**Background**

An Arctic survey contractor inspects pipelines and cables and maps the seabed under sea ice. Its ships cannot follow the work, and people cannot dive there. It needs an under-ice autonomous underwater vehicle that leaves a ship in open water, works for a season without surfacing, and comes back to open water.

**Goals**

- Work down to 1,000 m.
- Stay submerged for 90 days without air, at an average draw of 450 W.
- Cruise at 1 m/s, and hold 1.5 m/s for hours against a current.
- Keep control of heading and trim when almost stopped beside a pipe.
- Stay neutral in water of 1,020 to 1,030 kg/m³.
- Rise unaided after a loss of power or a fault in its buoyancy control.
- In open water, report its position and offer a tow line without anyone going aboard.

**Constraints**

- Four vehicles a year.
- On deck, ready to dive: at most 11.5 m long, 2.5 m wide and 1.6 m high.
- Dry mass at most 11.5 t. The ship's crane lifts it, with 2 g allowed for the swell.
- The main supply is 120 V DC, as on the ships' charging gear.
- It is stored outdoors from -55 to 40 °C, and works in sea water from -2 °C.
- The deck crew must be able to take out electronics and power equipment without unloading the main energy store.
- Price aim: EUR 4 million each without survey instruments. Four a year must repay all tooling, so special tools should be few.

**Design reasoning**

**What 90 days under ice asks for**

The energy is 450 W × 2,160 h = 972 kWh. Sea pressure at 1,000 m is 1,028 × 9.81 × 1,000 = 10.1 MPa. On the crane, 10 t at 2 g is 196 kN.

**Energy sets the layout**

1. **Fuel cells on stored hydrogen and oxygen.** The small buffer battery holds 3.6 kWh in 27 kg, or 133 Wh/kg. At that rate 972 kWh weighs 7.3 t. In place of 4.6 t of gas stores, it would bring the vehicle to 12.7 t before any housing.
2. **Hydrogen in metal hydride.** Three stores hold 54 kg and give 3 × 330 = 990 kWh. As gas at 350 bar, 54 kg fills about 2,250 L; the three stores measure only about 1,270 L outside. Three cylinders carry 435 kg of oxygen, against 54 × 8 = 432 kg needed.
3. **Seven places in a ring.** Vessels of 400 mm stand on a 430 mm pitch, one in the middle and six round it. They span 1,260 mm, which fits a 1,400 mm hull. The stores are about 3.5 m long, so tanks, housings and foam fit ahead and behind within 10.05 m.

**A hull that lets the sea in**

4. **Only vessels bear pressure.** An unframed aluminium pressure hull of this diameter needs a 54 mm wall just to reach its collapse load at 10.1 MPa. It would also trap leaking hydrogen, and one leak could flood everything. The flooded hull is 6 mm 5052, rolled and welded, with spun nose and tail. Moulded composite shells would need large moulds for four vehicles a year; the price aim decides against them.
5. **Five housings of one size.** They are 6061 tube, 400 mm outside. At the cap seats the wall is 21 mm, and hoop stress is 10.1 × 200 / 21 = 96 MPa. The two fuel-cell vessels have twelve screws a cap instead of six.
6. **Shimmed section joints.** Four joints use rolled rings, drilled together after welding. Shims take up their error, so no 1.4 m ring needs turning. Each joint has 24 M12 screws under a rubber band.
7. **Eight hoist points.** Each takes 98.1 / 8 = 12.3 kN on average, 24.5 kN at 2 g, on two M20 × 1.5 bolts. A spreader shares the load.

**Weight that changes during the dive**

8. **Ballast.** Two 90 L titanium tanks run half full, so they trim by about ±92 kg. The density range asks for ±0.5% of 10 t, or ±50 kg.
9. **Product water goes overboard warm.** It would freeze at -2 °C. At most 489 kg of gas leaves as water, and up to 489 / 1.028 = 476 L of sea water replaces it in four more tanks.
10. **Drop weights.** Two steel blocks weigh about 124 kg together in water. In mid-range water, full ballast tanks add 92 kg, so 32 kg of lift remains. Each magnetic release has its own cell.
11. **Recovery float.** It carries the satellite beacon and a 35 kN nose line.

**Moving and steering**

12. **Direct-driven propeller.** With a drag coefficient of 0.2, drag at 1 m/s is 0.5 × 1,028 × 1.54 × 0.2 = 158 N. At 55% efficiency that is 287 W, or 27 N m at 100 rpm. At 1.5 m/s it is 62 N m, against 80 rated and 200 peak. A season is 13 million turns, so I leave out a gearbox. The 1,000 mm propeller runs in a 1,020 mm duct.
13. **Six like servos.** At 2 m/s, with a force coefficient of 1 and the load at mid-chord, a bow plane needs 294 N × 0.10 m = 29 N m and a stern vane 182 N × 0.185 m = 34 N m. The motor gives 1.1 N m through 100:1, rated 80 N m after losses. The 1.2 N m brake holds 120 N m. Two bronze bushes carry each 40 mm stock.
14. **Oil at sea pressure.** Servos and propeller motor are filled and compensated, so their seals see little pressure at any depth. Dry housings would put 100 bar across every turning seal.
15. **Three bow tunnels.** Two upright and one crosswise, with bought 800 W rim thrusters, pitch and yaw the vehicle when the fins have no flow. Stern tunnels would take the room of the tail foam and drive.

**Making four a year**

- Shells, tunnels, duct skins: laser-cut 5052, rolled, welded. Nose, cone and tail cap: spun.
- Rack frames, straps, spider: 20 mm 6061 plate, laser-cut and drilled. Joint rings and hoops: rolled extrusions.
- Housings, servo and thruster bodies: turned 6061, hard anodised. Stocks and shafts: turned 316.
- Planes and vanes: milled 6061. Propeller: sand-cast bronze, since a 1 m blank would weigh about 760 kg.
- Tanks: titanium tube with spun ends, welded through and painted, so that they draw no current from the aluminium.
- Bought: gas stores, regulators, fuel cells, motors, gears, bearings, seals, sensors, pump, releases and foam.

**Cables, pipes and hoses**

- Battery, stacks and propeller motor share the 120 V rail; servos get 48 V, and computers and sensors 24 V.
- Runs pass through grommets in the frames to three junction boxes. Service loops let the tail draw back before it is unplugged.
- Hoses in the flooded hull hold 3 bar against 100 outside, so they are collapse-resistant.
- Each gas store has its own normally closed valve.

**Assembly and service**

1. Weld, drill and paint the sections; test tanks and housings.
2. Wire each housing on its open tray, then slide the tube over.
3. Build the rack round the stores, slide in the battery and control housings from aft, add the tail foam, and draw the rack into the midbody on runners.
4. Slide the fuel-cell vessels in from forward.
5. Fit the stern drive, then tail cap, vanes and propeller through the duct.
6. Join the sections, bond the bands, fuel, and trim in a basin.

Housings come out the same way, while the stores stay in the hull.

**Check against the brief**

- Depth 1,000 m: to be tested. Foam and gas stores are rated for exactly 1,000 m, and a depth trip at 1,100 m would let the vehicle sink 100 m past that. The releases' trip is therefore set to 1,020 m, and every part rated 1,000 m is to be proof-tested to 1,100 m before it is fitted.
- 90 days at 450 W: missed by three days on paper; to be tested. The margin is 18 kWh; a 5% converter loss would leave 87 days. The stores must give 972 / 0.95 = 1,023 kWh, which adds about 150 kg, and 100 L of foam to float it. The 5% is a guess, so the converter must be measured before the stores are ordered. Up to 489 × 1,023 / 990 = 505 kg of gas then leaves as water, and the ballast tanks make up for the added 16 kg.
- 1 and 1.5 m/s: to be tested. At 1 m/s the motor draws about 287 / 0.85 = 340 W, and the electronics about 170 W with all survey sonars on. That is 510 W, so the mission program keeps the 35 W multibeam sonar and the 40 W survey computer off for four fifths of the time: 510 - 0.8 × 75 = 450 W. That leaves nothing for the 40 W modem, servos, pump or hours at 1.5 m/s, which draw about 1.3 kW. A budget for the whole season must be worked out before release, and the buyer asked whether mapping a fifth of the time is enough.
- Control when almost stopped: to be tested. With no stern tunnel, a sideways push also turns the vehicle, so the cross-current in which it can hold its heading must be worked out.
- Density range: met, ±92 kg against ±50. With the larger stores and 10.5 t, 92 - 16 = 76 kg remains against 53.
- Rising unaided: missed for two faults. After a loss of power the tank valves stay shut, and the weights give 124 kg of lift, or 24 kg after a rise from 1,030 into 1,020 kg/m³. If a fault fills the ballast tanks, 32 kg remains in mid-range water, but in water of 1,020 kg/m³ the vehicle is 50 kg heavier and stays down. And a 167 L compensating tank that fills too early adds 172 kg, more than both drop weights give. A flooded housing, up to 55 L, could also use up the 32 kg. The weights must give 300 kg in water: 172 + 105 = 277 kg for a full tank and a rise of 10.5 t from 1,030 into 1,020 kg/m³, and 23 kg of lift. That costs about 280 L of foam, and the pipes and foam beside the wider blocks must move.
- Position and tow line: provided by the float; to be tested.
- Size: met, 10.05 × 2.19 × 1.40 m against 11.5 × 2.5 × 1.6 m. With 0.12 m for longer stores and 0.27 m for 380 L of foam across 1.4 m² of hull, it stays under 10.5 m long.
- Mass: met as drawn, at an estimated 10 t against 11.5 t; to be weighed. With 150 kg more stores, 200 kg more steel and 380 L more foam, about 10.5 t. That is only 9% under the limit, so it isn't shown until the changed pieces are summed.
- Lift at 2 g: to be tested. The hull must drain first, so the rule for the lift is that the crane raises it no faster than its flood holes empty it. A single hoist socket must never take a ring, since a sideways pull would bend it; the sockets are tapped M20 × 1.5, which shuts out standard M20 rings. At 10.5 t the hoist points take 25.8 kN on average. They centre 1 m ahead of mid-length, so if the weight lies further aft, the after four take more. Their loads and the sockets' strength must be calculated first.
- 120 V: met; battery and main rail are 120 V DC, and the deck socket charges the battery.
- -55 to 40 °C: to be tested, above all battery and seals. Common lithium-ion cells are stored down to about -40 °C, so the battery's maker must prove its cells at -55 °C. Work at -2 °C: to be tested, above all the heated water outlets.
- Service: met by the layout, but the survey electronics need the nose off, the fuel-cell vessels need the bow off, and the after housings need tail, aft band and tail foam off.
- Volume and tooling: not costed. Five spinning mandrels, five extrusion dies and a propeller pattern must be repaid by four vehicles a year.
- Price: not costed; it must be, against EUR 4 million, before release. Rolled skins, common housings and servos, and bought thrusters serve it.
- Upkeep: bronze and stainless steel beside aluminium need the eight zinc anodes. The spring in the thruster's compensator lies in sea water, where 304 can pit. It can be seen only with the tail off and the motor's oil drained, so it is wound from nickel alloy C-276.

**Too heavy after a fault, and three days short**

Two changes asked for above are not yet in the model that follows: the larger gas stores and the heavier drop weights, each with its foam. Each of them holds up its release.

design.py (build123d, millimetres) builds the pieces and their assembly, and ends with product, the parts list, where each made piece names the folder of its shop programs. Its other words: bodies: what moves as one, the first standing still; joins: how the copies of a body hold; joints: a tree, each at 0 in the pose drawn; couples: gears, screws, belts and cables; cables: drawn only; order: each copy with the way it comes from, and how far; show: about six seconds of the product at work; yearly: how many are made in a year; spec: the ratings, loads, sizes and flows of such a product; drives: what moves each axis; balances: it walks, flies, swims or balances; tolerances: datums, sizes and fits that matter, by piece. Part 1 of 5:

FILE: design.py
"""An under-ice autonomous underwater vehicle with a flooded hull, a fuel-cell plant and a ducted propeller.

x runs forward from mid-length, y to port, z up. Angles round the hull run from port (0) over the top (90).
Round pieces are built along their own z; their half sections are lists of (radius, z) or (radius, z, chamfer).
"""

import math
from functools import cache
from typing import NamedTuple

from build123d import *


class Drilled(NamedTuple):
    """A hole: its mouth, its way in, diameter and depth; thread: tapped length; sink: countersink; spot: (diameter, depth) of a counterbore."""

    at: tuple
    along: tuple
    d: float
    depth: float
    thread: float = 0
    sink: float = 0
    spot: tuple = ()
    reamed: bool = False


def polar(r, angle):
    return r * math.cos(math.radians(angle)), r * math.sin(math.radians(angle))


def spaced(count, first=0):
    return [first + 360 * k / count for k in range(count)]


def on_face(points, z, way, d, depth, **more):
    return [Drilled((*p, z), (0, 0, way), d, depth, **more) for p in points]


def on_circle(r, angles, z, way, d, depth, **more):
    return on_face([polar(r, a) for a in angles], z, way, d, depth, **more)


def on_rim(r, angles, z, d, depth, **more):
    return [Drilled((*polar(r, a), z), (*polar(-1, a), 0), d, depth, **more) for a in angles]


def groove(r, floor, z0, z1):
    return [(r, z0), (floor, z0), (floor, z1), (r, z1)]


def both_ends(end, length):
    return end + [(r, length - z, *chamfer) for r, z, *chamfer in end[::-1]]


def slope(angle):
    return math.tan(math.radians(angle))


UP, DOWN = 1, -1
PORT = 15.875  # 5/8-18 UNF: every bulkhead connector, tube fitting and plug
PITCH = {3: 0.5, 4: 0.7, 6: 1, 8: 1.25, 10: 1.5, 12: 1.75, 16: 2, 20: 2.5, 30: 1.5, PORT: 1.411}
CLEAR = {3: 3.4, 4: 4.5, 6: 6.6, 8: 9, 10: 11, 12: 13.5, 16: 17.5, 20: 22}
SUNK = 0.3  # countersunk heads lie this far below the face
SINK = {d: 2.24 * d + 2 * SUNK for d in (6, 8, 10, 12)}
WELD_GAP = 0.2
EDGE_BREAK, RIM_CHAMFER = 0.4, 1  # on the cut edges that a hand meets; on the rims of tail cap and propeller hub
PLATE = 20  # frames, spider and strakes

# Hull
HULL_R = 700
SKIN = 6
INSIDE_R = HULL_R - SKIN
NOSE_TIP = 5000
NOSE_CENTRE = NOSE_TIP - HULL_R
WIDE_BAND, NARROW_BAND = 70, 40
JOINTS = BOW_JOINT, MID_JOINT, BAND_JOINT, TAIL_JOINT = 3885, 3365, -1535, -1890  # the aft edge of each dark band
BOW_LENGTH = BOW_JOINT - MID_JOINT - WIDE_BAND
COURSES = 4  # the midbody is welded from rolled courses, ground flush
COURSE = (MID_JOINT - BAND_JOINT - NARROW_BAND) / COURSES
AFT_BAND_LENGTH = BAND_JOINT - TAIL_JOINT - NARROW_BAND
CONE_START, CONE_END, CAP_END = -2870, -4178, -4730
TAIL_LENGTH = TAIL_JOINT - CONE_START
TAIL_LINE = [(-2900, 700), (-3080, 682), (-3500, 600), (-3880, 505), (-4070, 440), (-4260, 370), (-4460, 289), (CAP_END, 155)]
CHORDS = 45  # spun curves run in short chords, within 0.2 of the true line
SPIN_CORNER = 14
CONE_HOLE, CAP_HOLE = 644, 60
CAP_GAP, STOCK_SLOT = 2, 48
FLOOD_D, FLOOD_Y, VENT_D, VENT_Y, DRAIN_D = 60, 150, 8, 30, 12  # flood holes beside the keel, air vents on top, drains
VENT_ANGLE, NOSE_VENT_X, CONE_VENT_X = 87.5, 4150, -2915
FUELLING_X, FUELLING_OPENING = 3530, (120, 80)  # in the keel
GAS_VENTS, GAS_VENT_THREAD = [(3740, 17), (3510, 253)], (20, 1.5, -30, -3)  # x and angle of the overboard outlets: hydrogen to port, oxygen under the keel
SONAR_R, SONAR_PROUD, SONAR_THREAD = 35, 48, (30, 1.5, -30, -3)
SONAR_HOLE, SONAR_TAIL = SONAR_THREAD[0] + 1, -46
NOSE_HOLES = [h for a, d in ((180 - VENT_ANGLE, VENT_D), (270, DRAIN_D)) for h in on_rim(HULL_R, [a], NOSE_TIP - SKIN - NOSE_VENT_X, d, 10)]

# Section joints: a spigot whose taper draws the socket round, and radial screws under the band
RING_R, RING_BORE_R, SOCKET_R, SPIGOT_R = INSIDE_R - WELD_GAP, 660, 683, 680.5
SHIM, SHIM_ARC, GLUE = 2, 170, 0.1  # the rings are too large to turn: a shim of 0 to 4, picked to suit their girths as welded, makes the fit
SPIGOT_LENGTH, SPIGOT_LAND, SPIGOT_TAPER, JOINT_SCREW_Z = 55, 35, 4, NARROW_BAND / 2
JOINT_ANGLES, JACK_ANGLES = spaced(24, 7.5), (60, 120)  # jack screws press the rack down on its runners
RACK_SCREW_R, RACK_ANGLES = 669, spaced(12, 15)
SOCKET = [(SOCKET_R, 0, 3), (RING_R, 0), (RING_R, 100), (RING_BORE_R, 100, 3), (RING_BORE_R, 88, 3), (SOCKET_R, 88)]
SPIGOT = [(RING_BORE_R, -60, 2), (RING_R, -60), (RING_R, 0, 4), (SPIGOT_R, 0), (SPIGOT_R, SPIGOT_LAND), (SPIGOT_R - SPIGOT_TAPER, SPIGOT_LENGTH), (RING_BORE_R, SPIGOT_LENGTH, 2)]
HOOP_FOOT = [(RING_BORE_R, -28, 3), (674, -28), (674, -6), (686, -6), (686, -28), (RING_R, -28)]
HOOP = both_ends(HOOP_FOOT, 0)  # an I-section: the rack's runners bear on its inner flange, and a cradle's chocks on the skin over it
# Hoist points: two flush sockets, one over the other, on each side of each joint, in the dark band, for the two M20 x 1.5 bolts of a lifting pad: the fine thread shuts out standard M20 rings.
# A spreader takes all eight pads in equalised pairs, so that the lift runs along the rings and not across them
HOIST_SIDES, HOIST_PAIR = (0, 180), (-3.5, 3.5)
HOIST_ANGLES = [side + a for side in HOIST_SIDES for a in HOIST_PAIR]
HOIST_D, HOIST_PITCH, HOIST_HEAD_R, HOIST_HEAD, HOIST_THREAD, HOIST_PLUG = 20, 1.5, 17, 5.8, (30, 1.5, -33, -12), 16
HOIST_R, HOIST_END = HOIST_THREAD[0] / 2, HOIST_THREAD[2]
HOIST_SOCKET = [(0, HOIST_END), (HOIST_R, HOIST_END, 1.2), *groove(HOIST_R, 13.8, HOIST_THREAD[3], -8), (HOIST_R, 0), (HOIST_HEAD_R, 0), (HOIST_HEAD_R, HOIST_HEAD, 0.6), (0, HOIST_HEAD)]
HOIST_SOCKET_HOLES = on_face([(0, 0)], HOIST_HEAD, DOWN, HOIST_D, 48, thread=44) + on_circle(13.5, (0, 180), HOIST_HEAD, DOWN, 3.2, 3.5)  # and two holes for a pin spanner
JOINT_HOLES = on_rim(RING_R, JOINT_ANGLES, JOINT_SCREW_Z, CLEAR[12], 14, sink=SINK[12])
SHIM_R = SPIGOT_R + GLUE + SHIM
SHIM_HOLES = on_rim(SHIM_R, [a for a in (*JOINT_ANGLES, *JACK_ANGLES) if a < 180], JOINT_SCREW_Z, CLEAR[12], 5)
SOCKET_HOLES = JOINT_HOLES + on_rim(RING_R, JACK_ANGLES, JOINT_SCREW_Z, CLEAR[12], 14) + on_rim(RING_R, HOIST_ANGLES, JOINT_SCREW_Z, 2 * HOIST_R + 0.5, 14)
SPIGOT_HOLES = on_rim(SPIGOT_R, (*JOINT_ANGLES, *JACK_ANGLES), JOINT_SCREW_Z, 12, 30, thread=26) + on_rim(SPIGOT_R, HOIST_ANGLES, JOINT_SCREW_Z, HOIST_THREAD[0], 30, thread=26) + on_circle(RACK_SCREW_R, RACK_ANGLES, SPIGOT_LENGTH, DOWN, 8, 23, thread=18)

# Tunnels
TUNNEL_BORE, TUNNEL_WALL, TUNNEL_ARC = 210, 3, 359.9
HEAVE_X, HEAVE_Y = 3578, 375
CHIN_X, CHIN_Z, CHIN_GAP = 4710, -380, 0.25
CARTRIDGE_R, CARTRIDGE_LENGTH, CARTRIDGE_ANGLES, CARTRIDGE_PLUG = 104.5, 140, (120, 150, 210, 240), 24
CARTRIDGE_SHIFT = TUNNEL_BORE / 2 - CARTRIDGE_R - 0.1  # its screws draw it to one side of the tunnel

# Duct and strakes
DUCT_LIP, DUCT_LENGTH, DUCT_R, THROAT_R, DUCT_SKIN = -4400, 600, 575, 510, 5
OUTER_SKIN_FROM, INNER_SKIN_FROM, SKINS_TO = -50, -130, -460
LAP_OUT, LAP_IN = DUCT_R - DUCT_SKIN - WELD_GAP, THROAT_R + DUCT_SKIN + WELD_GAP
LIP_LINE = [(DUCT_R, -22), (573, -11), (568, -3), (560, 0), (551, -2), (541, -10), (530, -27), (520, -55), (513, -90)]
DUCT_NOSE = [(DUCT_R, OUTER_SKIN_FROM), *LIP_LINE, (THROAT_R, INNER_SKIN_FROM), (LAP_IN, INNER_SKIN_FROM), (LAP_IN, -150), (524, -150), (532, -65), (548, -30), (560, -30), (562, -70), (LAP_OUT, -70), (LAP_OUT, OUTER_SKIN_FROM)]
DUCT_TAIL = [(DUCT_R, SKINS_TO), (LAP_OUT, SKINS_TO), (LAP_OUT, -440), (562, -440), (560, -535), (548, -535), (524, -470), (524, -440), (LAP_IN, -440), (LAP_IN, SKINS_TO), (THROAT_R, SKINS_TO), (518, -490), (560, -DUCT_LENGTH), (568, -DUCT_LENGTH), (573, -530)]
STRAKE_R, STRAKE_WINDOW_R, STRAKE_TIP = 566, 512, -3680
CROSS = spaced(4)

# Servo, along its stock from the head's outer face; x points forward
SERVO_R, HEAD_R, FOOT = 60, 70, 62
STOCK_R, STOCK_END, STOCK_FLANGE_R = 20, 105, 33  # 40 h7
SEAL_R, SEAL_WIDTH, OUTER_SEAT, INNER_SEAT = 27.5, 7, -28, -82
BARRIER_Z, BARRIER = -11, 6  # the room between the two seals is full of oil, which a bladder of its own keeps at sea pressure
BUSH_R, BUSH_FLANGE_R, BUSH_FLANGE, BUSH_LENGTH, BUSH_PRESS, BUSH_PLAY = 23, 25, 2.85, 20, 0.03, 0.05
CLIP_Z, FLANGE_Z, FLEX_Z, GEAR_Z, GEAR_WIDTH, GEAR_R = -25, -85, -97, -123, 10, 42.5
CASE_NOSE, HEAD_END, CASE_END, SERVO_END = -138, -150, -202, -250
PILOT_R, PILOT_PLAY, SERVO_GROOVE_R = 45, 0.03, 43.4
FRONT_BEARING_Z, REAR_BEARING_Z = -147, -188
STATOR_R, STATOR_Z, STATOR_LENGTH, ROTOR_R, ROTOR_Z, ROTOR_LENGTH = 38, -151, 28, 22, -157, 16
CARRIER_R, CARRIER_PRESS, CARRIER_Z, BRAKE_Z, BRAKE_LENGTH, BRAKE_R, SPACER = 44, 0.04, -182, -190, 18, 28, 6
BOARD_Z, BOARD_R, BOARD_THICKNESS = BRAKE_Z - BRAKE_LENGTH - SPACER, 37, 1.6
BOARD_SCREWS = [polar(24, a) for a in spaced(3, 0)]
ROD_R, ROD_FROM, ROD_TO = 2, -88, -210
SHAFT_FROM, SHAFT_TO, SHAFT_FLAT = -121, -207, 4.5
SERVO_PORT_Z, CAP_FLOOR = -234, SERVO_END + 4
MOTOR_WAY, BRAKE_WAY, CARRIER_NOTCH = (155, 6), (38, 3), (29, 14)  # notches for the leads: angle and radius in the board's rim, floor and width in the carrier's
STOP_R, STOP_ANGLE, TRAVEL = 29.5, 30, 25
PIN_D, PIN_LENGTH, PIN_OUT = 8, 32, 10
KEY_WIDTH, KEY_HEIGHT, KEY_DEPTH, KEY_FROM, KEY_TO = 12, 8, 5, 45, 85  # DIN 6885
FOIL_SCREW_Z = 95
VANE_FLAT, VANE_FLAT_FROM, VANE_SCREW_Z = 8, 20, (62, 90)  # a vane is screwed sideways against a flat on its stock, so that it is changed inside the duct
FOOT_POINTS = [(y, z) for y in (-20, 20) for z in (-45, -105)]
CASE_CIRCLE, GEAR_CIRCLE, FLEX_CIRCLE = (52, spaced(4, 45)), (37.5, spaced(12, 15)), (15, spaced(6))
CASE_GROOVE, CAP_GROOVE = (-142.5, -145.2), (-194.5, -197.2)
HEAD = [(SEAL_R, 0, 1), (38, 0), (HEAD_R, -20), (HEAD_R, HEAD_END, 1), (PILOT_R, HEAD_END, 1), (PILOT_R, -131), (GEAR_R, -131, 0.5), (GEAR_R, GEAR_Z), (34, GEAR_Z, 0.5), (34, INNER_SEAT), (BUSH_R, INNER_SEAT, 0.6), (BUSH_R, OUTER_SEAT, 0.6), (SEAL_R, OUTER_SEAT)]
HEAD_FOOT_HOLES = [Drilled((FOOT, y, z), (-1, 0, 0), 10, 24, thread=18) for y, z in FOOT_POINTS]
HEAD_HOLES = on_circle(*CASE_CIRCLE, HEAD_END, UP, 6, 27, thread=23) + on_circle(*GEAR_CIRCLE, GEAR_Z, UP, 4, 15, thread=12) + on_face([(STOP_R, 0)], INNER_SEAT, UP, PIN_D - 0.02, PIN_LENGTH - PIN_OUT + 3, reamed=True)
HEAD_PORT = on_rim(HEAD_R, [180], -96, PORT, 42, thread=22, spot=(27, 3))  # for the oil compensator
BARRIER_PORT = on_rim(HEAD_R - 3, [90], BARRIER_Z, 6, 42, thread=33, spot=(14, 22))
CASE = [(10, CASE_NOSE), (PILOT_R - PILOT_PLAY, CASE_NOSE, 1), *groove(PILOT_R - PILOT_PLAY, SERVO_GROOVE_R, *CASE_GROOVE), (PILOT_R - PILOT_PLAY, HEAD_END), (SERVO_R, HEAD_END, 0.6), (SERVO_R, CASE_END, 0.6), (PILOT_R, CASE_END, 1), (PILOT_R, BRAKE_Z), (CARRIER_R, BRAKE_Z, 0.5), (CARRIER_R, CARRIER_Z), (STATOR_R + 0.03, CARRIER_Z, 0.6), (STATOR_R + 0.03, STATOR_Z), (34, STATOR_Z), (34, FRONT_BEARING_Z - 1), (12, FRONT_BEARING_Z - 1, 0.5), (12, FRONT_BEARING_Z + 6), (10, FRONT_BEARING_Z + 6)]
CASE_HOLES = on_circle(*CASE_CIRCLE, CASE_END, UP, CLEAR[6], 55)
CARRIER = [(12, CARRIER_Z, 0.5), (CARRIER_R + CARRIER_PRESS, CARRIER_Z, 0.8), (CARRIER_R + CARRIER_PRESS, BRAKE_Z, 0.5), (10, BRAKE_Z), (10, REAR_BEARING_Z - 0.3), (12, REAR_BEARING_Z - 0.3)]
CARRIER_HOLES = on_face(BOARD_SCREWS, BRAKE_Z, UP, 3, 12, thread=10)
SERVO_CAP = [(39, BRAKE_Z - 0.4, 0.5), (PILOT_R - PILOT_PLAY, BRAKE_Z - 0.4, 1), *groove(PILOT_R - PILOT_PLAY, SERVO_GROOVE_R, *CAP_GROOVE), (PILOT_R - PILOT_PLAY, CASE_END), (SERVO_R, CASE_END, 0.6), (SERVO_R, SERVO_END, 1), (0, SERVO_END), (0, CAP_FLOOR), (39, CAP_FLOOR)]
SERVO_CAP_HOLES = on_circle(*CASE_CIRCLE, SERVO_END, UP, CLEAR[6], 51)
SERVO_PORTS = on_rim(SERVO_R, (90, 270), SERVO_PORT_Z, PORT, 29, thread=26, spot=(27, 3))
CENTRE_R, CENTRE_DEPTH = 2.3, 4  # centre holes, 60 degrees
STOCK = [(0, STOCK_END - CENTRE_DEPTH), (CENTRE_R, STOCK_END), (STOCK_R - 0.01, STOCK_END, 1.5), *groove(STOCK_R - 0.01, 18.75, CLIP_Z + 1.85, CLIP_Z), (STOCK_R - 0.01, FLANGE_Z), (STOCK_FLANGE_R, FLANGE_Z, 0.5), (STOCK_FLANGE_R, FLEX_Z, 0.5), (9.98, FLEX_Z), (9.98, FLEX_Z - 3, 0.5), (0, FLEX_Z - 3)]
FLANGE_HOLES = on_circle(*FLEX_CIRCLE, FLEX_Z, UP, 8, 16, thread=12) + on_face([(0, 0)], FLEX_Z - 3, UP, 4.05, 13, sink=5)
STOCK_HOLES = FLANGE_HOLES + [Drilled((0, 0.01 - STOCK_R, FOIL_SCREW_Z), (0, 1, 0), 8, 21, thread=16)]
VANE_STOCK_HOLES = FLANGE_HOLES + [Drilled((0, -VANE_FLAT, z), (0, 1, 0), 10, 36, thread=32) for z in VANE_SCREW_Z]
ROTOR_SHAFT = [(2.5, SHAFT_FROM), (4.985, SHAFT_FROM, 0.5), (4.985, -137), (6.005, -137, 0.4), (6.005, FRONT_BEARING_Z), (7.47, FRONT_BEARING_Z, 0.3), (7.47, CARRIER_Z, 0.3), (6.005, CARRIER_Z), (6.005, BRAKE_Z - 1, 0.4), (4.985, BRAKE_Z - 1), (4.985, SHAFT_TO, 0.5), (2.5, SHAFT_TO)]
SHAFT_FLATS = [(SHAFT_FROM, -136), (-192, SHAFT_TO)]
BUSH = [(STOCK_R + BUSH_PLAY, BUSH_FLANGE, 0.6), (BUSH_FLANGE_R, BUSH_FLANGE), (BUSH_FLANGE_R, 0), (BUSH_R + BUSH_PRESS, 0), (BUSH_R + BUSH_PRESS, -BUSH_LENGTH, 0.8), (STOCK_R + BUSH_PLAY, -BUSH_LENGTH, 0.5)]

# Planes and vanes, in their servo's frame; sections are (z, leading edge, chord, thickness)
PLANE_X, PLANE_SERVO_R = 3760, 676
VANE_X, VANE_SERVO_R = CONE_END - PLATE - FOOT, 345  # stern vanes
PLANE_ROOT, PLANE_TIP = (28, 105, 420, 60), (420, 60, 310, 24)
VANE_ROOT, VANE_TIP = (-150, 70, 510, 64), (170, 70, 510, 64)
VANE_RAKES = (34, 22), (152, 6)  # height at the stock, and angle: the root follows the tail cap, and the tip swings inside the duct
TRAILING_EDGE, KEYWAY_TO, FOIL_BORE_R = 4, 23.3, STOCK_R + 0.01
POCKET_WIDTH, POCKET_R, POCKET_END = 2 * STOCK_R + 0.2, 8, STOCK_END + 9  # in one flank of a vane

# Thruster, along the shaft, aft from the spider's after face
SPIDER_X = CONE_END - PLATE
MOTOR_R, MOTOR_BORE_R, MOTOR_SEAT_R, MOTOR_GROOVE_R, MOTOR_FROM, MOTOR_TO = 90, 82, 83, 80.6, 80, 430
MOTOR_RELIEF_R, MOTOR_RELIEF = 82.5, (200, 310)  # between the stator's two seats
MOTOR_MOUTH_R, MOTOR_MOUTH = 84, 18  # wider under the screw holes, so that the O-rings pass them uncut
MOTOR_SPIGOT_R, MOTOR_LAND_R = MOTOR_SEAT_R - 0.03, MOTOR_MOUTH_R - 0.05
MOTOR_SCREW_Z, MOTOR_SCREW_ANGLES, MOTOR_GROOVES, SIX = (MOTOR_FROM + 12, MOTOR_TO - 12), spaced(12, 15), ((104, 108), (400, 404)), spaced(6)
CHAMBER_Z, CHAMBER_R, MOUNT_Z = -80, 65, -PLATE - 16
NOSE_BEARING_Z, THRUST_Z, CONE_Z, SEAL_Z, CONE_FACE = 66, 396, 446, 486, SPIDER_X - CAP_END - SKIN
DRIVE_STATOR, DRIVE_ROTOR, DRIVE_ROTOR_R = (118, 382), (140, 360), 52.5
SHAFT_R, HUB_Z, HUB_LENGTH, TAPER = 22.5, 540, 110, 10  # 45 mm, taper 1:10
SHAFT_SLIP = 0.015  # the ceramic ring is bonded, since a press would crack it
HUB_END = HUB_Z + HUB_LENGTH
SHAFT_END, CONE_GROOVE = HUB_END + 26, (439.5, 443.5)
PROP_KEY_WIDTH, PROP_KEY_FLOOR, PROP_KEY_HEIGHT, PROP_KEY_FROM, PROP_KEY_TO = 10, 16, 8, 550, 600
MOUNT_CIRCLE, CHAMBER_CIRCLE, CONE_CIRCLE, CAP_CIRCLE = (106, spaced(8, 22.5)), (81, spaced(6, 15)), (77, spaced(6, 30)), (52, SIX)
MOTOR_PORT_Z, MOTOR_PORT_ANGLES, WIRE_WAY_R = -58, (90, 0, 270), 53  # phases, sensors, oil
FRONT_CARRIER = [(CHAMBER_R, CHAMBER_Z, 1), (MOTOR_R, CHAMBER_Z, 1), (MOTOR_R, MOUNT_Z), (120, MOUNT_Z, 1), (120, -PLATE, 1), (MOTOR_R - 0.1, -PLATE), (MOTOR_R - 0.1, MOTOR_FROM, 0.6), (MOTOR_LAND_R, MOTOR_FROM), (MOTOR_LAND_R, MOTOR_FROM + MOTOR_MOUTH - 1), (MOTOR_SPIGOT_R, MOTOR_FROM + MOTOR_MOUTH + 2), *groove(MOTOR_SPIGOT_R, MOTOR_GROOVE_R, *MOTOR_GROOVES[0]), (MOTOR_SPIGOT_R, 114, 1), (62, 114, 1), (62, 85), (40.01, 85, 0.8), (40.01, 63), (35, 63), (35, 42), (CHAMBER_R, 42)]
MOTOR_PORTS = on_rim(MOTOR_R, MOTOR_PORT_ANGLES, MOTOR_PORT_Z, PORT, 33, thread=29, spot=(27, 2))
FRONT_CARRIER_HOLES = on_circle(*MOUNT_CIRCLE, -PLATE, DOWN, CLEAR[10], 20) + on_circle(*CHAMBER_CIRCLE, CHAMBER_Z, UP, 6, 19, thread=15) + on_circle(WIRE_WAY_R, MOTOR_PORT_ANGLES[:2], 85, DOWN, 14, 47) + on_rim(MOTOR_LAND_R, MOTOR_SCREW_ANGLES, MOTOR_SCREW_Z[0], 6, 16, thread=12) + MOTOR_PORTS
MOTOR_HOUSING = [(MOTOR_MOUTH_R, MOTOR_FROM, 1), (MOTOR_R, MOTOR_FROM, 0.6), (MOTOR_R, MOTOR_TO, 0.6), (MOTOR_MOUTH_R, MOTOR_TO, 1), (MOTOR_MOUTH_R, MOTOR_TO - MOTOR_MOUTH), (MOTOR_SEAT_R, MOTOR_TO - MOTOR_MOUTH - 3), (MOTOR_SEAT_R, 386), (MOTOR_BORE_R, 385), *groove(MOTOR_BORE_R, MOTOR_RELIEF_R, *MOTOR_RELIEF[::-1]), (MOTOR_BORE_R, 117), (MOTOR_SEAT_R, 116), (MOTOR_SEAT_R, MOTOR_FROM + MOTOR_MOUTH + 3), (MOTOR_MOUTH_R, MOTOR_FROM + MOTOR_MOUTH)]
MOTOR_HOUSING_HOLES = [h for z in MOTOR_SCREW_Z for h in on_rim(MOTOR_R, MOTOR_SCREW_ANGLES, z, CLEAR[6], 9, sink=SINK[6])]
REAR_CARRIER = [(39, 388, 0.5), (MOTOR_SPIGOT_R, 388, 1), *groove(MOTOR_SPIGOT_R, MOTOR_GROOVE_R, *MOTOR_GROOVES[1]), (MOTOR_SPIGOT_R, MOTOR_TO - MOTOR_MOUTH - 2), (MOTOR_LAND_R, MOTOR_TO - MOTOR_MOUTH + 1), (MOTOR_LAND_R, MOTOR_TO), (MOTOR_R - 0.1, MOTOR_TO, 0.6), (MOTOR_R - 0.1, CONE_Z, 0.6), (45, CONE_Z, 1), (45, THRUST_Z), (39, THRUST_Z)]
REAR_CARRIER_HOLES = on_rim(MOTOR_LAND_R, MOTOR_SCREW_ANGLES, MOTOR_SCREW_Z[1], 6, 16, thread=12) + on_circle(*CONE_CIRCLE, CONE_Z, DOWN, 8, 22, thread=17)
OUTPUT_CONE = [(38, THRUST_Z + 40.1, 0.5), (44.97, THRUST_Z + 40.1, 0.8), *groove(44.97, 42.6, *CONE_GROOVE), (44.97, CONE_Z), (MOTOR_R - 0.1, CONE_Z, 0.6), (MOTOR_R - 0.1, CONE_Z + 16, 1), (67, CONE_Z + 16), (62, CONE_FACE, 1), (34, CONE_FACE, 0.8), (34, CONE_FACE - 12.3), (30, CONE_FACE - 12.3), (30, 508), (25, 508), (25, SEAL_Z + 12), (34, SEAL_Z + 12), (34, SEAL_Z), (38, SEAL_Z - 4)]
OUTPUT_CONE_HOLES = on_circle(*CONE_CIRCLE, CONE_Z, UP, CLEAR[8], 19) + on_circle(*CAP_CIRCLE, CONE_FACE, DOWN, 8, 22, thread=17)
DIAPHRAGM, CROWN_Z, SPRING_FROM, SPRING_TO = 1.5, -101.5, -108, -182
SPRING_OUTER, SPRING_WIRE, SPRING_COILS, SPRING_FREE = 60, 5, 6, 130
DIAPHRAGM_HOUSING = [(74.5, CHAMBER_Z), (MOTOR_R - 0.1, CHAMBER_Z, 0.6), (MOTOR_R - 0.1, CHAMBER_Z - 12, 1), (72, CHAMBER_Z - 12), (72, -190, 8), (10, -190, 0.5), (10, SPRING_TO), (30.4, SPRING_TO), (30.4, -177), (CHAMBER_R, -177), (CHAMBER_R, CHAMBER_Z - 1.6, 0.6), (74.5, CHAMBER_Z - 1.6)]
DIAPHRAGM_HOUSING_HOLES = on_circle(*CHAMBER_CIRCLE, CHAMBER_Z, DOWN, CLEAR[6], 15)
PISTON = [(0, CROWN_Z), (57, CROWN_Z, 2), (57, -135, 1), (51, -135), (51, -114), (30.4, -114), (30.4, SPRING_FROM), (0, SPRING_FROM)]
LOCK_THREAD, NUT_THREAD = (50, 1.5, THRUST_Z + 42, THRUST_Z + 54), (30, 1.5, HUB_END + 2, SHAFT_END)  # diameter, pitch, from, to
PROP_SHAFT = [(0, NOSE_BEARING_Z - 2 + CENTRE_DEPTH), (CENTRE_R, NOSE_BEARING_Z - 2), (20.005, NOSE_BEARING_Z - 2, 1), (20.005, NOSE_BEARING_Z + 18), (24, NOSE_BEARING_Z + 18, 0.5), (24, 136), (27.47, 136, 1), (27.47, DRIVE_ROTOR[1]), (30, DRIVE_ROTOR[1], 0.5), (30, THRUST_Z, 0.5), (25.005, THRUST_Z), (25.005, THRUST_Z + 38), (23.8, THRUST_Z + 38), (23.8, LOCK_THREAD[2]), (25, LOCK_THREAD[2]), (25, LOCK_THREAD[3], 1.2), (SHAFT_R - SHAFT_SLIP, LOCK_THREAD[3]), (SHAFT_R - SHAFT_SLIP, HUB_Z + 2 * TAPER * SHAFT_SLIP), (SHAFT_R - (HUB_LENGTH - 2) / TAPER / 2, HUB_END - 2), (13.8, HUB_END - 2), (13.8, NUT_THREAD[2]), (15, NUT_THREAD[2]), (15, SHAFT_END, 1.2), (0, SHAFT_END)]
PROP_SHAFT_HOLES = on_face([(0, 0)], SHAFT_END, DOWN, 10, 26, thread=20)
SPINNER_SEAT, SPINNER_TIP = 700, 770
SPINNER = [(30, HUB_END + 1, 1), (139, HUB_END + 1, 1), (139, 660), (112, 712), (70, 752), (28, SPINNER_TIP), (9, SPINNER_TIP, 0.6), (9, SPINNER_SEAT), (5.5, SPINNER_SEAT), (5.5, SHAFT_END), (15.1, SHAFT_END), (15.1, SHAFT_END - 5, 0.6), (30, SHAFT_END - 5)]

# Propeller, from the hub's forward face
DRAFT = slope(1)
PROP_R, HUB_R, BLADES, PROP_PITCH, BLADE_EDGE = 500, 141, 5, 500, 4
HUB_RIM, HUB_SHOULDER, HUB_BOSS_R, HUB_WEB, ROOT_FILLET = 20, 36, 42, 30, 5  # the rim thickens toward the web, so that the blades' roots are fed from there as they freeze
HUB_HOLES = on_circle(80, spaced(6, 30), HUB_LENGTH, DOWN, CLEAR[8], HUB_WEB + 4)  # they flood the hub, and hold it on the machine
BLADE_ROWS = [(122, 90, 30), (220, 150, 24), (320, 200, 18), (420, 232, 13), (510, 244, 9)]  # radius, width, thickness

# Spider, on which thruster and stern servos hang
SPIDER_R, SPIDER_CIRCLE, SPIDER_WAY_R, SPIDER_WAY = 384, (350, spaced(12, 15)), 205, 110
STERN_ANODE_R, STERN_ANODE_ANGLES = 300, spaced(2, 45)

# Rack
SLOT_R, SLOT_ANGLES, VESSEL_R, SADDLE_PLAY = 430, spaced(6, 30), 200, 0.6
SADDLE_LINER, SADDLE_LINER_ARC, SWELL, STRETCH = 4, 359, 2.5, 20  # an oxygen cylinder grows by up to 1.4 a side and 14 in length as it is filled
SLOTS = [(0, 0)] + [polar(SLOT_R, a) for a in SLOT_ANGLES]
CENTRE, HIGH_PORT, TOP, HIGH_STARBOARD, LOW_STARBOARD, KEEL, LOW_PORT = SLOTS
WAY_R, WAY_D, LIGHTENING_R, LIGHTENING_D = 248, 64, 545, 80
FRAME_R, HEAD_FRAME_R, RAIL_R, RAIL_WIDTH, RAIL_DEPTH = 652, 680, 651, 40, 20  # 8 clear of the rings, which are not machined
UPPER_RAILS, LOWER_RAILS = SIX[:4], SIX[4:]
SHORT_BAY, LONG_BAY = 585, 1170
HEAD_FRAME_X = MID_JOINT + SPIGOT_LENGTH
BAYS = [SHORT_BAY] * 2 + [LONG_BAY] * 3 + [SHORT_BAY] * 2
FRAME_X = [HEAD_FRAME_X - sum(BAYS[:k]) - PLATE * k for k in range(len(BAYS) + 1)]  # the after face of each frame
STORES_FROM, STORES_TO, TAIL_FRAME_X = FRAME_X[2], FRAME_X[5] + PLATE, FRAME_X[-1]
RAIL_LENGTH = HEAD_FRAME_X - TAIL_FRAME_X + PLATE / 2
RUNNER, RUNNER_LENGTH, RUNNER_RAMP = 8, RAIL_LENGTH / 2, 60  # the rack slides in on runners under its lower rails, planed to suit the hull
RUNNER_SCREWS = [100 + 700 * k for k in range(5)]
NECK_R, NECK_PITCH, NECK_LENGTH, COLLAR, COLLAR_R = 40, 2, 40, 24, 48  # M80 x 2, for a KMK 16 lock nut
NECK_FLAT = 36  # a flat on top of a tank's neck fits a D-hole in its frame, so that the dip tube points down
BASE_CIRCLE = (120, spaced(4, 45))
END_NECKS, HOUSING_SLOTS = [CENTRE, TOP], [LOW_STARBOARD, LOW_PORT]  # in each end frame: a ballast tank and a compensating tank; two pressure housings
END_MOUNTS = [slot for slot in SLOTS if slot not in END_NECKS + HOUSING_SLOTS]
# A housing hangs on a strap across an opening in its end frame: with bow or tail off, it draws out while the rack stays in the hull
STRAP, STRAP_POINTS = [(110, 100), (65, 245)], [(y, z) for y in (-40, 40) for z in (-222, 222)]
TIE_POINTS = [(y, z) for z in (330, -330) for y in (130, -130)]
ANODE_POINTS, COOLER, FUELLING_BLOCK, PAD_PITCH = [(0, 600), KEEL], (0, -310), (0, -600), 160
MID_ANODE_POINTS, DRAW_POINTS = [(0, 560), (0, -560)], [(560, 110), (-560, 110)]  # on the neck frames; M16 for the eyebolts that draw the rack
TRIM_POINTS, TRIM_R = [HIGH_PORT, HIGH_STARBOARD], 165  # trim weights, cut down or taken off to suit the foam, the payload and the water
COOLER_BOX, FUELLING_BOX = (130, 110, 160), (130, 60, 130)
STERN_BOX_POINT, MOTOR_BOX_POINT, BOX_PITCH, STERN_BOX = (555, 0), (-555, 0), 70, (140, 100, 130)
DETECTOR, DETECTOR_BOX, CAN_PITCH = (0, 620), (80, 40, 70), 60  # a gas detector under the crown, over the stores' valves
FRAME_EDGE_HOLES = on_rim(RAIL_R - RAIL_DEPTH, SIX, PLATE / 2, 10, 29, thread=23)
RAIL_HOLES = [Drilled((RAIL_DEPTH / 2, 0, x + PLATE / 2 - HEAD_FRAME_X), (-1, 0, 0), CLEAR[10], 24, sink=SINK[10]) for x in FRAME_X[1:]] + on_face([(0, 0)], 0, DOWN, 10, 29, thread=23)
RAIL_RUNNER_HOLES = [Drilled((RAIL_DEPTH / 2, 0, side * z - RUNNER_LENGTH), (-1, 0, 0), 6, 27, thread=23) for side in (1, -1) for z in RUNNER_SCREWS]
RUNNER_HOLES = [Drilled((RUNNER / 2, 0, z), (-1, 0, 0), 7, 11, sink=SINK[6]) for z in RUNNER_SCREWS]  # ISO 273 coarse

DROP_X, DROP_LENGTH, DROP_WIDTH, DROP_HEIGHT, DROP_PLAY = BAND_JOINT - AFT_BAND_LENGTH / 2, 170, 150, 365, 6
RELEASE_BOX, ARM_Z, ARM_REACH = (130, 130, 60), -250, FRAME_X[5] - DROP_X
FORE_DROP_X = STORES_FROM + PLATE + ARM_REACH
SAFETY_D, SAFETY_LENGTH, SAFETY_GRIP = 20, 300, 275  # on deck and on the crane, a bolt through each weight holds it to its release; it is taken out before a dive
DROP_HOLES = on_face([(0, 0)], 0, UP, CLEAR[SAFETY_D], 200) + on_face([(0, 0)], DROP_HEIGHT, DOWN, CLEAR[SAFETY_D], 180, spot=(33, DROP_HEIGHT - SAFETY_GRIP))
ARM = [(0, -105), (0, ARM_Z), (445, ARM_Z), (445, -210), (300, -210)]  # outward from the neck frame, under the ballast tank
ARM_POINTS = [(0, -130), (0, -225)]


def base_points(slots):
    return [(y + p, z + q) for y, z in slots for p, q in (polar(BASE_CIRCLE[0], a) for a in BASE_CIRCLE[1])]


def strap_points():
    return [(y + p, z + q) for y, z in HOUSING_SLOTS for p, q in STRAP_POINTS]


def pair(point, pitch):
    return [(point[0] + side * pitch / 2, point[1]) for side in (-1, 1)]


HEAD_FRAME_RIM = on_circle(RACK_SCREW_R, RACK_ANGLES, PLATE, DOWN, CLEAR[8], 24)
HEAD_FRAME_RAILS = on_circle(RAIL_R - RAIL_DEPTH / 2, SIX, PLATE, DOWN, CLEAR[10], 24, sink=SINK[10])
HEAD_FRAME_BASES = on_face(base_points(END_MOUNTS), PLATE, DOWN, CLEAR[12], 25, sink=SINK[12])
HEAD_FRAME_HOLES = HEAD_FRAME_RIM + HEAD_FRAME_RAILS + HEAD_FRAME_BASES + on_face([p for a in (*ANODE_POINTS, *TRIM_POINTS, COOLER, FUELLING_BLOCK) for p in pair(a, PAD_PITCH)], PLATE, DOWN, 8, 27, thread=24) + on_face(DRAW_POINTS, PLATE, DOWN, 16, 30, thread=25) + on_face(strap_points(), PLATE, DOWN, 12, 30, thread=25)
STRAP_BASES, STRAP_ENDS = (on_face(points, PLATE, DOWN, CLEAR[12], 25, sink=SINK[12]) for points in (base_points([CENTRE]), STRAP_POINTS))
NECK_FRAME_ARM = on_face(ARM_POINTS, PLATE, DOWN, CLEAR[10], 24)
NECK_FRAME_DETECTOR = on_face(pair(DETECTOR, CAN_PITCH), 0, UP, CLEAR[8], 24, sink=SINK[8])
NECK_FRAME_HOLES = FRAME_EDGE_HOLES + NECK_FRAME_ARM + NECK_FRAME_DETECTOR + on_face([p for a in MID_ANODE_POINTS for p in pair(a, PAD_PITCH)], PLATE, DOWN, 8, 27, thread=24)
ARM_HOLES = [Drilled((0, z, PLATE / 2), (1, 0, 0), 10, 29, thread=23) for _, z in ARM_POINTS] + [Drilled((*p, PLATE / 2), (0, 1, 0), 8, 23, thread=18) for p in pair((ARM_REACH, ARM_Z), PAD_PITCH)]
TAIL_FRAME_BASES = on_face(base_points(END_MOUNTS), 0, UP, CLEAR[12], 25, sink=SINK[12])
TAIL_FRAME_BOX = on_face([(y, z + side * BOX_PITCH / 2) for y, z in (STERN_BOX_POINT, MOTOR_BOX_POINT) for side in (-1, 1)], PLATE, DOWN, CLEAR[8], 24, sink=SINK[8])
TAIL_FRAME_HOLES = FRAME_EDGE_HOLES + TAIL_FRAME_BASES + TAIL_FRAME_BOX + on_face(TIE_POINTS, 0, UP, 16, 30, thread=25) + on_face(strap_points(), 0, UP, 12, 30, thread=25)

# Tanks
BARREL_WALL, DOME_WALL, DOME_FLAT_R, DOME_HOLE, DOME_SKIRT = 16, 12, 62, 60, 15
DOME_R = VESSEL_R - DOME_WALL
DOME_RISE = round(math.sqrt(DOME_R**2 - DOME_FLAT_R**2), 1)
DOME_HEIGHT, END_HEIGHT = DOME_WALL + DOME_RISE + DOME_SKIRT, VESSEL_R + DOME_SKIRT  # the neck's collar backs the dome's flat; the blind end is a hemisphere
WELD_BEVEL, ROOT_FACE = 35, 1.5  # the girth seams are welded through, from outside
BARREL_END = [(VESSEL_R - BARREL_WALL, 20), (DOME_R, 8), (DOME_R, 0), (DOME_R + ROOT_FACE, 0), (VESSEL_R, round((DOME_WALL - ROOT_FACE) * slope(WELD_BEVEL), 1))]
STORE_LENGTH, CYLINDER_LENGTH = (STORES_FROM - STORES_TO - play for play in (3, STRETCH))  # each is fast at its forward neck, and slides at its after one
SHORT_BARREL, LONG_BARREL, LONG_BAYS = 550, 640, 2  # each of the two keel tanks has two barrels
BAFFLE, BAFFLE_SET_BACK, BAFFLE_NOTCH_R = 3, 25, 3
BAFFLE_R = VESSEL_R - BARREL_WALL - WELD_GAP
NECK_THREAD = (2 * NECK_R, NECK_PITCH, 18, NECK_LENGTH)
NECK = [(0, -COLLAR - DOME_WALL), (DOME_HOLE / 2 - WELD_GAP, -COLLAR - DOME_WALL, 1), (DOME_HOLE / 2 - WELD_GAP, -COLLAR), (COLLAR_R, -COLLAR), (COLLAR_R, 0, 1), (NECK_R, 0), *groove(NECK_R, 38.4, 13, NECK_THREAD[2]), (NECK_R, NECK_LENGTH, 1.6), (0, NECK_LENGTH)]
DIP_D, DIP_WALL, DIP_IN, DIP_STRAIGHT, DIP_BEND, DIP_ANGLE, DIP_LEG = 14, 1.5, 15, 60, 60, 45, 220  # a dip tube is welded into the neck before the tank is closed
DIP_START = DIP_IN - COLLAR - DOME_WALL
NECK_HOLES = on_face([(0, 0)], NECK_LENGTH, DOWN, PORT, 26, thread=18) + on_face([(0, 0)], -COLLAR - DOME_WALL, UP, DIP_D + 0.25, 55)

# Pressure housings, from the cap's shoulder inward
HOUSING_LENGTH, HOUSING_BORE_R, HOUSING_SEAT_R, LID, LID_SPIGOT = 640, 175, 179, 30, 36  # the seats clean up in tube whose bore is 3 off
LID_R, LID_GROOVE_R, LID_GROOVES, LID_SCREW_R = HOUSING_SEAT_R - 0.05, HOUSING_SEAT_R - 2.8, ((10, 14.3), (22, 26.3)), 190  # H8/f7
HOUSING = both_ends([(HOUSING_BORE_R, 44), (HOUSING_SEAT_R, 38), (HOUSING_SEAT_R, 5), (HOUSING_SEAT_R + 1.8, 0), (VESSEL_R, 0, 1)], HOUSING_LENGTH)  # with a 20 degree lead-in for the O-rings
LID_ANGLES = SIX, spaced(12)  # a fuel cell's vessel has twice the screws, and holds 19 bar inside
HOUSING_HOLES, VESSEL_HOLES = (on_circle(LID_SCREW_R, angles, 0, UP, 8, 27, thread=22) + on_circle(LID_SCREW_R, angles, HOUSING_LENGTH, DOWN, 8, 27, thread=22) for angles in LID_ANGLES)
HOUSING_CAP = [(0, -LID), (VESSEL_R, -LID, 1), (VESSEL_R, 0, 0.6), (LID_R, 0), *groove(LID_R, LID_GROOVE_R, *LID_GROOVES[0]), *groove(LID_R, LID_GROOVE_R, *LID_GROOVES[1]), (LID_R, LID_SPIGOT, 2), (0, LID_SPIGOT)]
LID_HOLES, VESSEL_LID_HOLES = (on_circle(LID_SCREW_R, angles, -LID, UP, CLEAR[8], 33, spot=(14, 9)) for angles in LID_ANGLES)
LID_PORTS = on_face([*(polar(110, 36 * k) for k in range(6)), (0, 0), polar(60, 54), polar(60, 126)], -LID, UP, PORT, 72, thread=18)
TRAY_SHEET, TRAY_BEND, TRAY_Y, TRAY_WIDTH, TRAY_LENGTH, TRAY_LIP = 6, 9, -92, 230, 566, 33  # 5 clear of the bore; the lips butt on the port cap
TRAY_FLANGE, TRAY_FLANGE_WIDTH, TRAY_RELIEF, TRAY_TONGUE, TRAY_TONGUE_WIDTH, TRAY_NECK = 55, 180, 18, 55, 100, 20
TRAY_POINTS = [(x, TRAY_Y + 26) for x in (-75, 0, 75)]
TRAY_PIN_Y, TRAY_PIN_D, TRAY_PIN_IN, TRAY_PIN_HOLE = -126, 12, 18, 12.6  # a pin in the base cap picks up the tray's far end
PORT_HOLES = LID_PORTS + on_face(TRAY_POINTS, LID_SPIGOT, DOWN, 8, 22, thread=17)
BASE_HOLES = on_circle(*BASE_CIRCLE, -LID, UP, 12, 30, thread=24) + on_face([(0, -TRAY_PIN_Y)], LID_SPIGOT, DOWN, TRAY_PIN_D - 0.02, TRAY_PIN_IN + 3, reamed=True)
UNIT_X, UNIT_PITCH, UNIT_Z = 70, 90, (145, 315, 485)  # three places on a tray, each with four screws
LONG_UNIT_Z, LONG_UNIT_PITCH = (UNIT_Z[1] + UNIT_Z[2]) / 2, UNIT_Z[2] - UNIT_Z[1] + UNIT_PITCH
CONVERTER, CONVERTER_PITCH, TRAY_WAYS, TRAY_WAY_D = (110, 55, 240), (80, 200), [(60, 45), (-60, 45), (0, 229)], 16  # a stack's converter hangs under its tray
SUPERVISOR, SUPERVISOR_PITCH, POST, PROBE_Z = (110, 80), (100, 70), 12, 50
UNION_END, UNION_THREAD, UNION_NUT = -82, (14, 1.5), 16  # a bulkhead union reaches through the cap, and ends inside in a nut for 8 mm tube
GAS_UNIT, GAS_UNIT_Z, STACK_FACE = (190, 200), (105, 240), LONG_UNIT_Z - LONG_UNIT_PITCH / 2 - 13  # along the tray
STAB_POINTS, STAB_D, STAB_IN = [(-58, 92), (-22, 92), (22, 92), (-36, 152), (36, 152)], 14, 12  # hydrogen, oxygen, water and coolant: sealed spigots that plug into the stack

# Bow frame and what it carries
BOW_FRAME_X, BOW_WAY_Y = PLANE_X + FOOT, 260
CAN_R, CAN_LENGTH, LOG_R, LOG_LENGTH, LOG_OFFSET, WINDOW_PLAY = 50, 160, 100, 180, 110, 5
ICE_SONAR, MODEM, CAMERA, DOPPLER, MULTIBEAM = (380, 460), (510, 310), (-220, -550), (0, -590), (230, -550)
MULTIBEAM_BOX = (200, 100, 110)
BEACON, ISOLATOR, STOP_SWITCH, BOW_BOX, SHORT_CAN = (-400, -470), (-320, -520), (560, -260), (0, 540), 140
# A float with the satellite beacon and the nose line lies in a well under the port shoulder, and rises from it for recovery
FLOAT, FLOAT_R, FLOAT_OFFSET, FLOAT_SPAN, FLOAT_FOOT = (550, 115), 55, 182, (-75, 205), (80, 70)
FLOAT_POINTS = [(y, z) for y in (-25, 25) for z in (-18, 18)]
PROBE, PROBE_R, PROBE_LENGTH, DECK_SOCKET, SMALL_CAN_R, SMALL_OFFSET = (400, -470), 20, 300, (490, -370), 25, 35  # the probe's cells stand out in the stream
BOW_UNITS = [ICE_SONAR, MODEM, CAMERA, DOPPLER, MULTIBEAM, BEACON, ISOLATOR, STOP_SWITCH, BOW_BOX, DECK_SOCKET, PROBE]

NOSE_FOAM_POINTS, FOAM_GAP, FOAM_DENSITY = [(-200, 330), (0, 420), (200, 330)], 36, 0.39  # syntactic foam for 1,000 m, g/cm3
NOSE_FOAM_R, NOSE_FOAM_LENGTH, FOAM_LOG_LENGTH, TAIL_FOAM_LENGTH, TAIL_FOAM_GAP, TIE_SEAT = 655, 720, 1000, 1430, 56, 940
KEEL_LOG_LENGTH, WEDGE_PLAY, BROW_R, BROW_LENGTH = 740, 0.4, 680, 340  # the brow fills the top of the nose
LINER_ARC, LINER_ANGLES, LINER_END = 78, (7.5, -71.5), 70  # foam between the hoops, clear of vents and flood holes
BOW_FRAME_UNITS = on_face([p for u in BOW_UNITS for p in pair(u, CAN_PITCH)], PLATE, DOWN, CLEAR[8], 24, sink=SINK[8])
BOW_FRAME_LOADS = on_face(base_points([CENTRE]) + [(side * y, side * z) for side in (1, -1) for y, z in NOSE_FOAM_POINTS], 0, UP, CLEAR[12], 25, sink=SINK[12])
BOW_FRAME_FLOAT = on_face([(FLOAT[0] + y, FLOAT[1] + z) for y, z in FLOAT_POINTS], PLATE, DOWN, CLEAR[12], 25, sink=SINK[12])


def beside_axis(r, aside, angle):
    return tuple(p + q for p, q in zip(polar(r, angle), polar(aside, angle + 90)))


def foot_holes(servo_r, angles):
    return on_face([beside_axis(servo_r + z, y, a) for a in angles for y, z in FOOT_POINTS], PLATE, DOWN, CLEAR[10], 24)


BOW_FRAME_HOLES = BOW_FRAME_UNITS + BOW_FRAME_LOADS + BOW_FRAME_FLOAT + foot_holes(PLANE_SERVO_R, (0, 180))
SPIDER_HOLES = foot_holes(VANE_SERVO_R, CROSS) + on_circle(*MOUNT_CIRCLE, PLATE, DOWN, 10, 28, thread=24) + on_circle(*SPIDER_CIRCLE, PLATE, DOWN, 10, 28, thread=24) + on_face([beside_axis(STERN_ANODE_R, side * PAD_PITCH / 2, a) for a in STERN_ANODE_ANGLES for side in (-1, 1)], PLATE, DOWN, 8, 27, thread=24)
CONE_HOLES = on_circle(*SPIDER_CIRCLE, -SKIN, UP, CLEAR[10], 10) + [h for a, d in ((VENT_ANGLE, VENT_D), (270, DRAIN_D)) for h in on_rim(HULL_R, [a], CONE_VENT_X - CONE_END - SKIN, d, 12)]
TAIL_CAP_HOLES = on_circle(*CAP_CIRCLE, -SKIN, UP, CLEAR[8], 10)


# Features that many pieces share


def chamfered(points):
    out = []
    for before, here, after in zip(points[-1:] + points[:-1], points, points[1:] + points[:1]):
        for other in (before, after) if len(here) > 2 else (None,):
            share = here[2] / math.dist(here[:2], other[:2]) if other else 0
            out.append(tuple(h + (o - h) * share for h, o in zip(here[:2], other or here)))
    return out


def half_section(points):
    with BuildSketch(Plane.XZ) as section:
        Polygon(*chamfered(points), align=None)
    return section.sketch


def tap_drill(d):
    return round((d - PITCH[d]) * 10 + 0.01) / 10


def drill(holes):
    """Cuts holes into the piece in hand, each with its drill's point."""
    tools = []
    for h in holes:
        r = h.d / 2
        core = tap_drill(h.d) / 2 if h.thread else r
        mouth = [(h.spot[0] / 2, -1), (h.spot[0] / 2, h.spot[1]), (r, h.spot[1])] if h.spot else [(h.sink / 2 + 1, -1), (r, h.sink / 2 - r)] if h.sink else [(r, -1)]
        line = [(0, -1), *mouth, *([(r, h.thread), (core, h.thread)] if h.thread else []), (core, h.depth), (0, h.depth + 0.6 * core)]
        tools.append(Plane(h.at, z_dir=h.along) * Solid.revolve(Face(Wire.make_polygon([(x, 0, z) for x, z in line])), 360, Axis.Z))
    add(tools, mode=Mode.SUBTRACT)


def turned(section, holes=()):
    with BuildPart() as piece:
        revolve(half_section(section), Axis.Z)
        if holes:
            drill(holes)
    return piece.part


def rim_chamfer(r, z, angle):
    """What a chamfer at that angle to the axis takes off the upper rim at (r, z)."""
    foot, rise = (r + RIM_CHAMFER * slope(angle), z - 2 * RIM_CHAMFER), 3 * RIM_CHAMFER
    return turned([foot, (foot[0], foot[1] + rise), (foot[0] - rise * slope(angle), foot[1] + rise)])


def beside(line, distance):
    """The line at that distance to the right of a line of chords."""
    ways = [(Vector(*b) - Vector(*a)).normalized() for a, b in zip(line, line[1:])]
    out = []
    for point, a, b in zip(line, ways[:1] + ways, ways + ways[-1:]):
        mitre = (a + b) / (1 + a.dot(b))
        out.append((point[0] + distance * mitre.Y, point[1] - distance * mitre.X))
    return out


def spun(mandrel, wall, hole=0):
    """The section of a sheet spun over the mandrel's line, with its centre hole."""
    line = [(hole / 2, 0), *mandrel[1:]]
    outer = beside(line, wall)
    return line + outer[:0:-1] + [(hole / 2, -wall)]


@cache
def tail_curve():
    return Edge.make_spline([Vector(x, r) for x, r in TAIL_LINE], tangents=[Vector(-1, 0), Vector(-2, -1.1).normalized()])


def tail_line(x0, x1, inset, count):
    """(radius, x) along the tail from x0 to x1, that far under its surface."""
    fine = beside([(p.Y, p.X) for p in tail_curve().positions([k / 600 for k in range(601)])], inset)

    def radius(x):
        (r0, a), (r1, b) = next((pair for pair in zip(fine, fine[1:]) if pair[1][1] <= x), fine[-2:])
        return r0 + (r1 - r0) * (x - a) / (b - a)

    return [(radius(x), x) for x in (x0 + (x1 - x0) * k / count for k in range(count + 1))]


def tail_mandrel(face_x, rim_x, count):
    """A flat at face_x, a round corner, then the inside of the tail up to rim_x."""
    (r0, x0), (r1, x1) = tail_line(face_x + SPIN_CORNER * 0.6, face_x + SPIN_CORNER * 0.7, SKIN, 1)
    wall = math.degrees(math.atan2(x1 - x0, r1 - r0))
    line = [(r, x - face_x) for r, x in tail_line(face_x + SPIN_CORNER - polar(SPIN_CORNER, wall)[0], rim_x, SKIN, count)]
    centre = line[0][0] - polar(SPIN_CORNER, wall)[1]
    corner = [(centre + polar(SPIN_CORNER, a)[1], SPIN_CORNER - polar(SPIN_CORNER, a)[0]) for a in (wall * k / 5 for k in range(5))]
    return [(0, 0), *corner, *line]


def rolled_face(r, length, arc=180, start=-90):
    return Face.extrude(Edge.make_circle(r, start_angle=0, end_angle=arc), (0, 0, length)).rotate(Axis.Z, start)


def rolled(face, thickness):
    """Sheet about its middle surface, with its edges square to it as the laser leaves them."""
    with BuildPart() as piece:
        thicken(face, thickness / 2, both=True)
    return piece.part


def upright(outline, side):
    """An opening in a half shell, drawn from above as (across, along); side: UP through the top, DOWN through the bottom."""
    return Solid.extrude(Plane.XZ * outline.face(), (0, side * (HULL_R + 10), 0))


# Hull

SKIN_R = HULL_R - SKIN / 2
NOSE_MANDREL = [(0, 0), (SONAR_R + 1, 0)] + [(polar(INSIDE_R, 90 * k / CHORDS)[1], INSIDE_R - polar(INSIDE_R, 90 * k / CHORDS)[0]) for k in range(2, CHORDS + 1)] + [(INSIDE_R, NOSE_TIP - SKIN - BOW_JOINT - WIDE_BAND)]
CONE_MANDREL = tail_mandrel(CONE_END + SKIN, TAIL_LINE[0][0], CHORDS) + [(INSIDE_R, CONE_START - CONE_END - SKIN)]
CAP_MANDREL = tail_mandrel(CAP_END + SKIN, CONE_END - CAP_GAP, 15)
CAP_RIM = (*beside(CAP_MANDREL, SKIN)[-1], 30)  # its outer edge, and the chamfer's angle to the axis
SLOT_FLOOR = VANE_X - STOCK_SLOT / 2 - CAP_END - SKIN


def chin_mouth(side):
    """Where the chin tunnel breaks through the nose: a plane tangent to the shell there, and the opening's points on it."""
    centre, bore = Vector(0, CHIN_Z, NOSE_CENTRE - CHIN_X), TUNNEL_BORE / 2 + 0.6
    lean = sum(math.asin((centre.length + way * bore) / SKIN_R) for way in (-1, 1)) / 2
    normal = centre.normalized() * math.sin(lean) + Vector(side * math.cos(lean), 0, 0)
    plane = Plane(Vector(0, 0, INSIDE_R) + normal * HULL_R, x_dir=centre.cross(Vector(1, 0, 0)), z_dir=normal)
    points = []
    for angle in spaced(36):
        on_bore = centre + Vector(0, *polar(bore, angle))
        edges = [plane.to_local_coords(on_bore + Vector(side * math.sqrt(r * r - on_bore.length**2), 0, INSIDE_R)) for r in (INSIDE_R, HULL_R)]
        points.append(max(((p.X, p.Y) for p in edges), key=lambda p: math.hypot(*p)))
    return plane, points


def make_nose_shell():
    with BuildPart() as nose:
        revolve(half_section(spun(NOSE_MANDREL, SKIN, SONAR_HOLE)), Axis.Z)
        for plane, points in map(chin_mouth, (1, -1)):
            with BuildSketch(plane.offset(5)):
                with BuildLine():
                    Spline(points, periodic=True)
                make_face()
            extrude(amount=-60, mode=Mode.SUBTRACT)
        drill(NOSE_HOLES)
    return nose.part
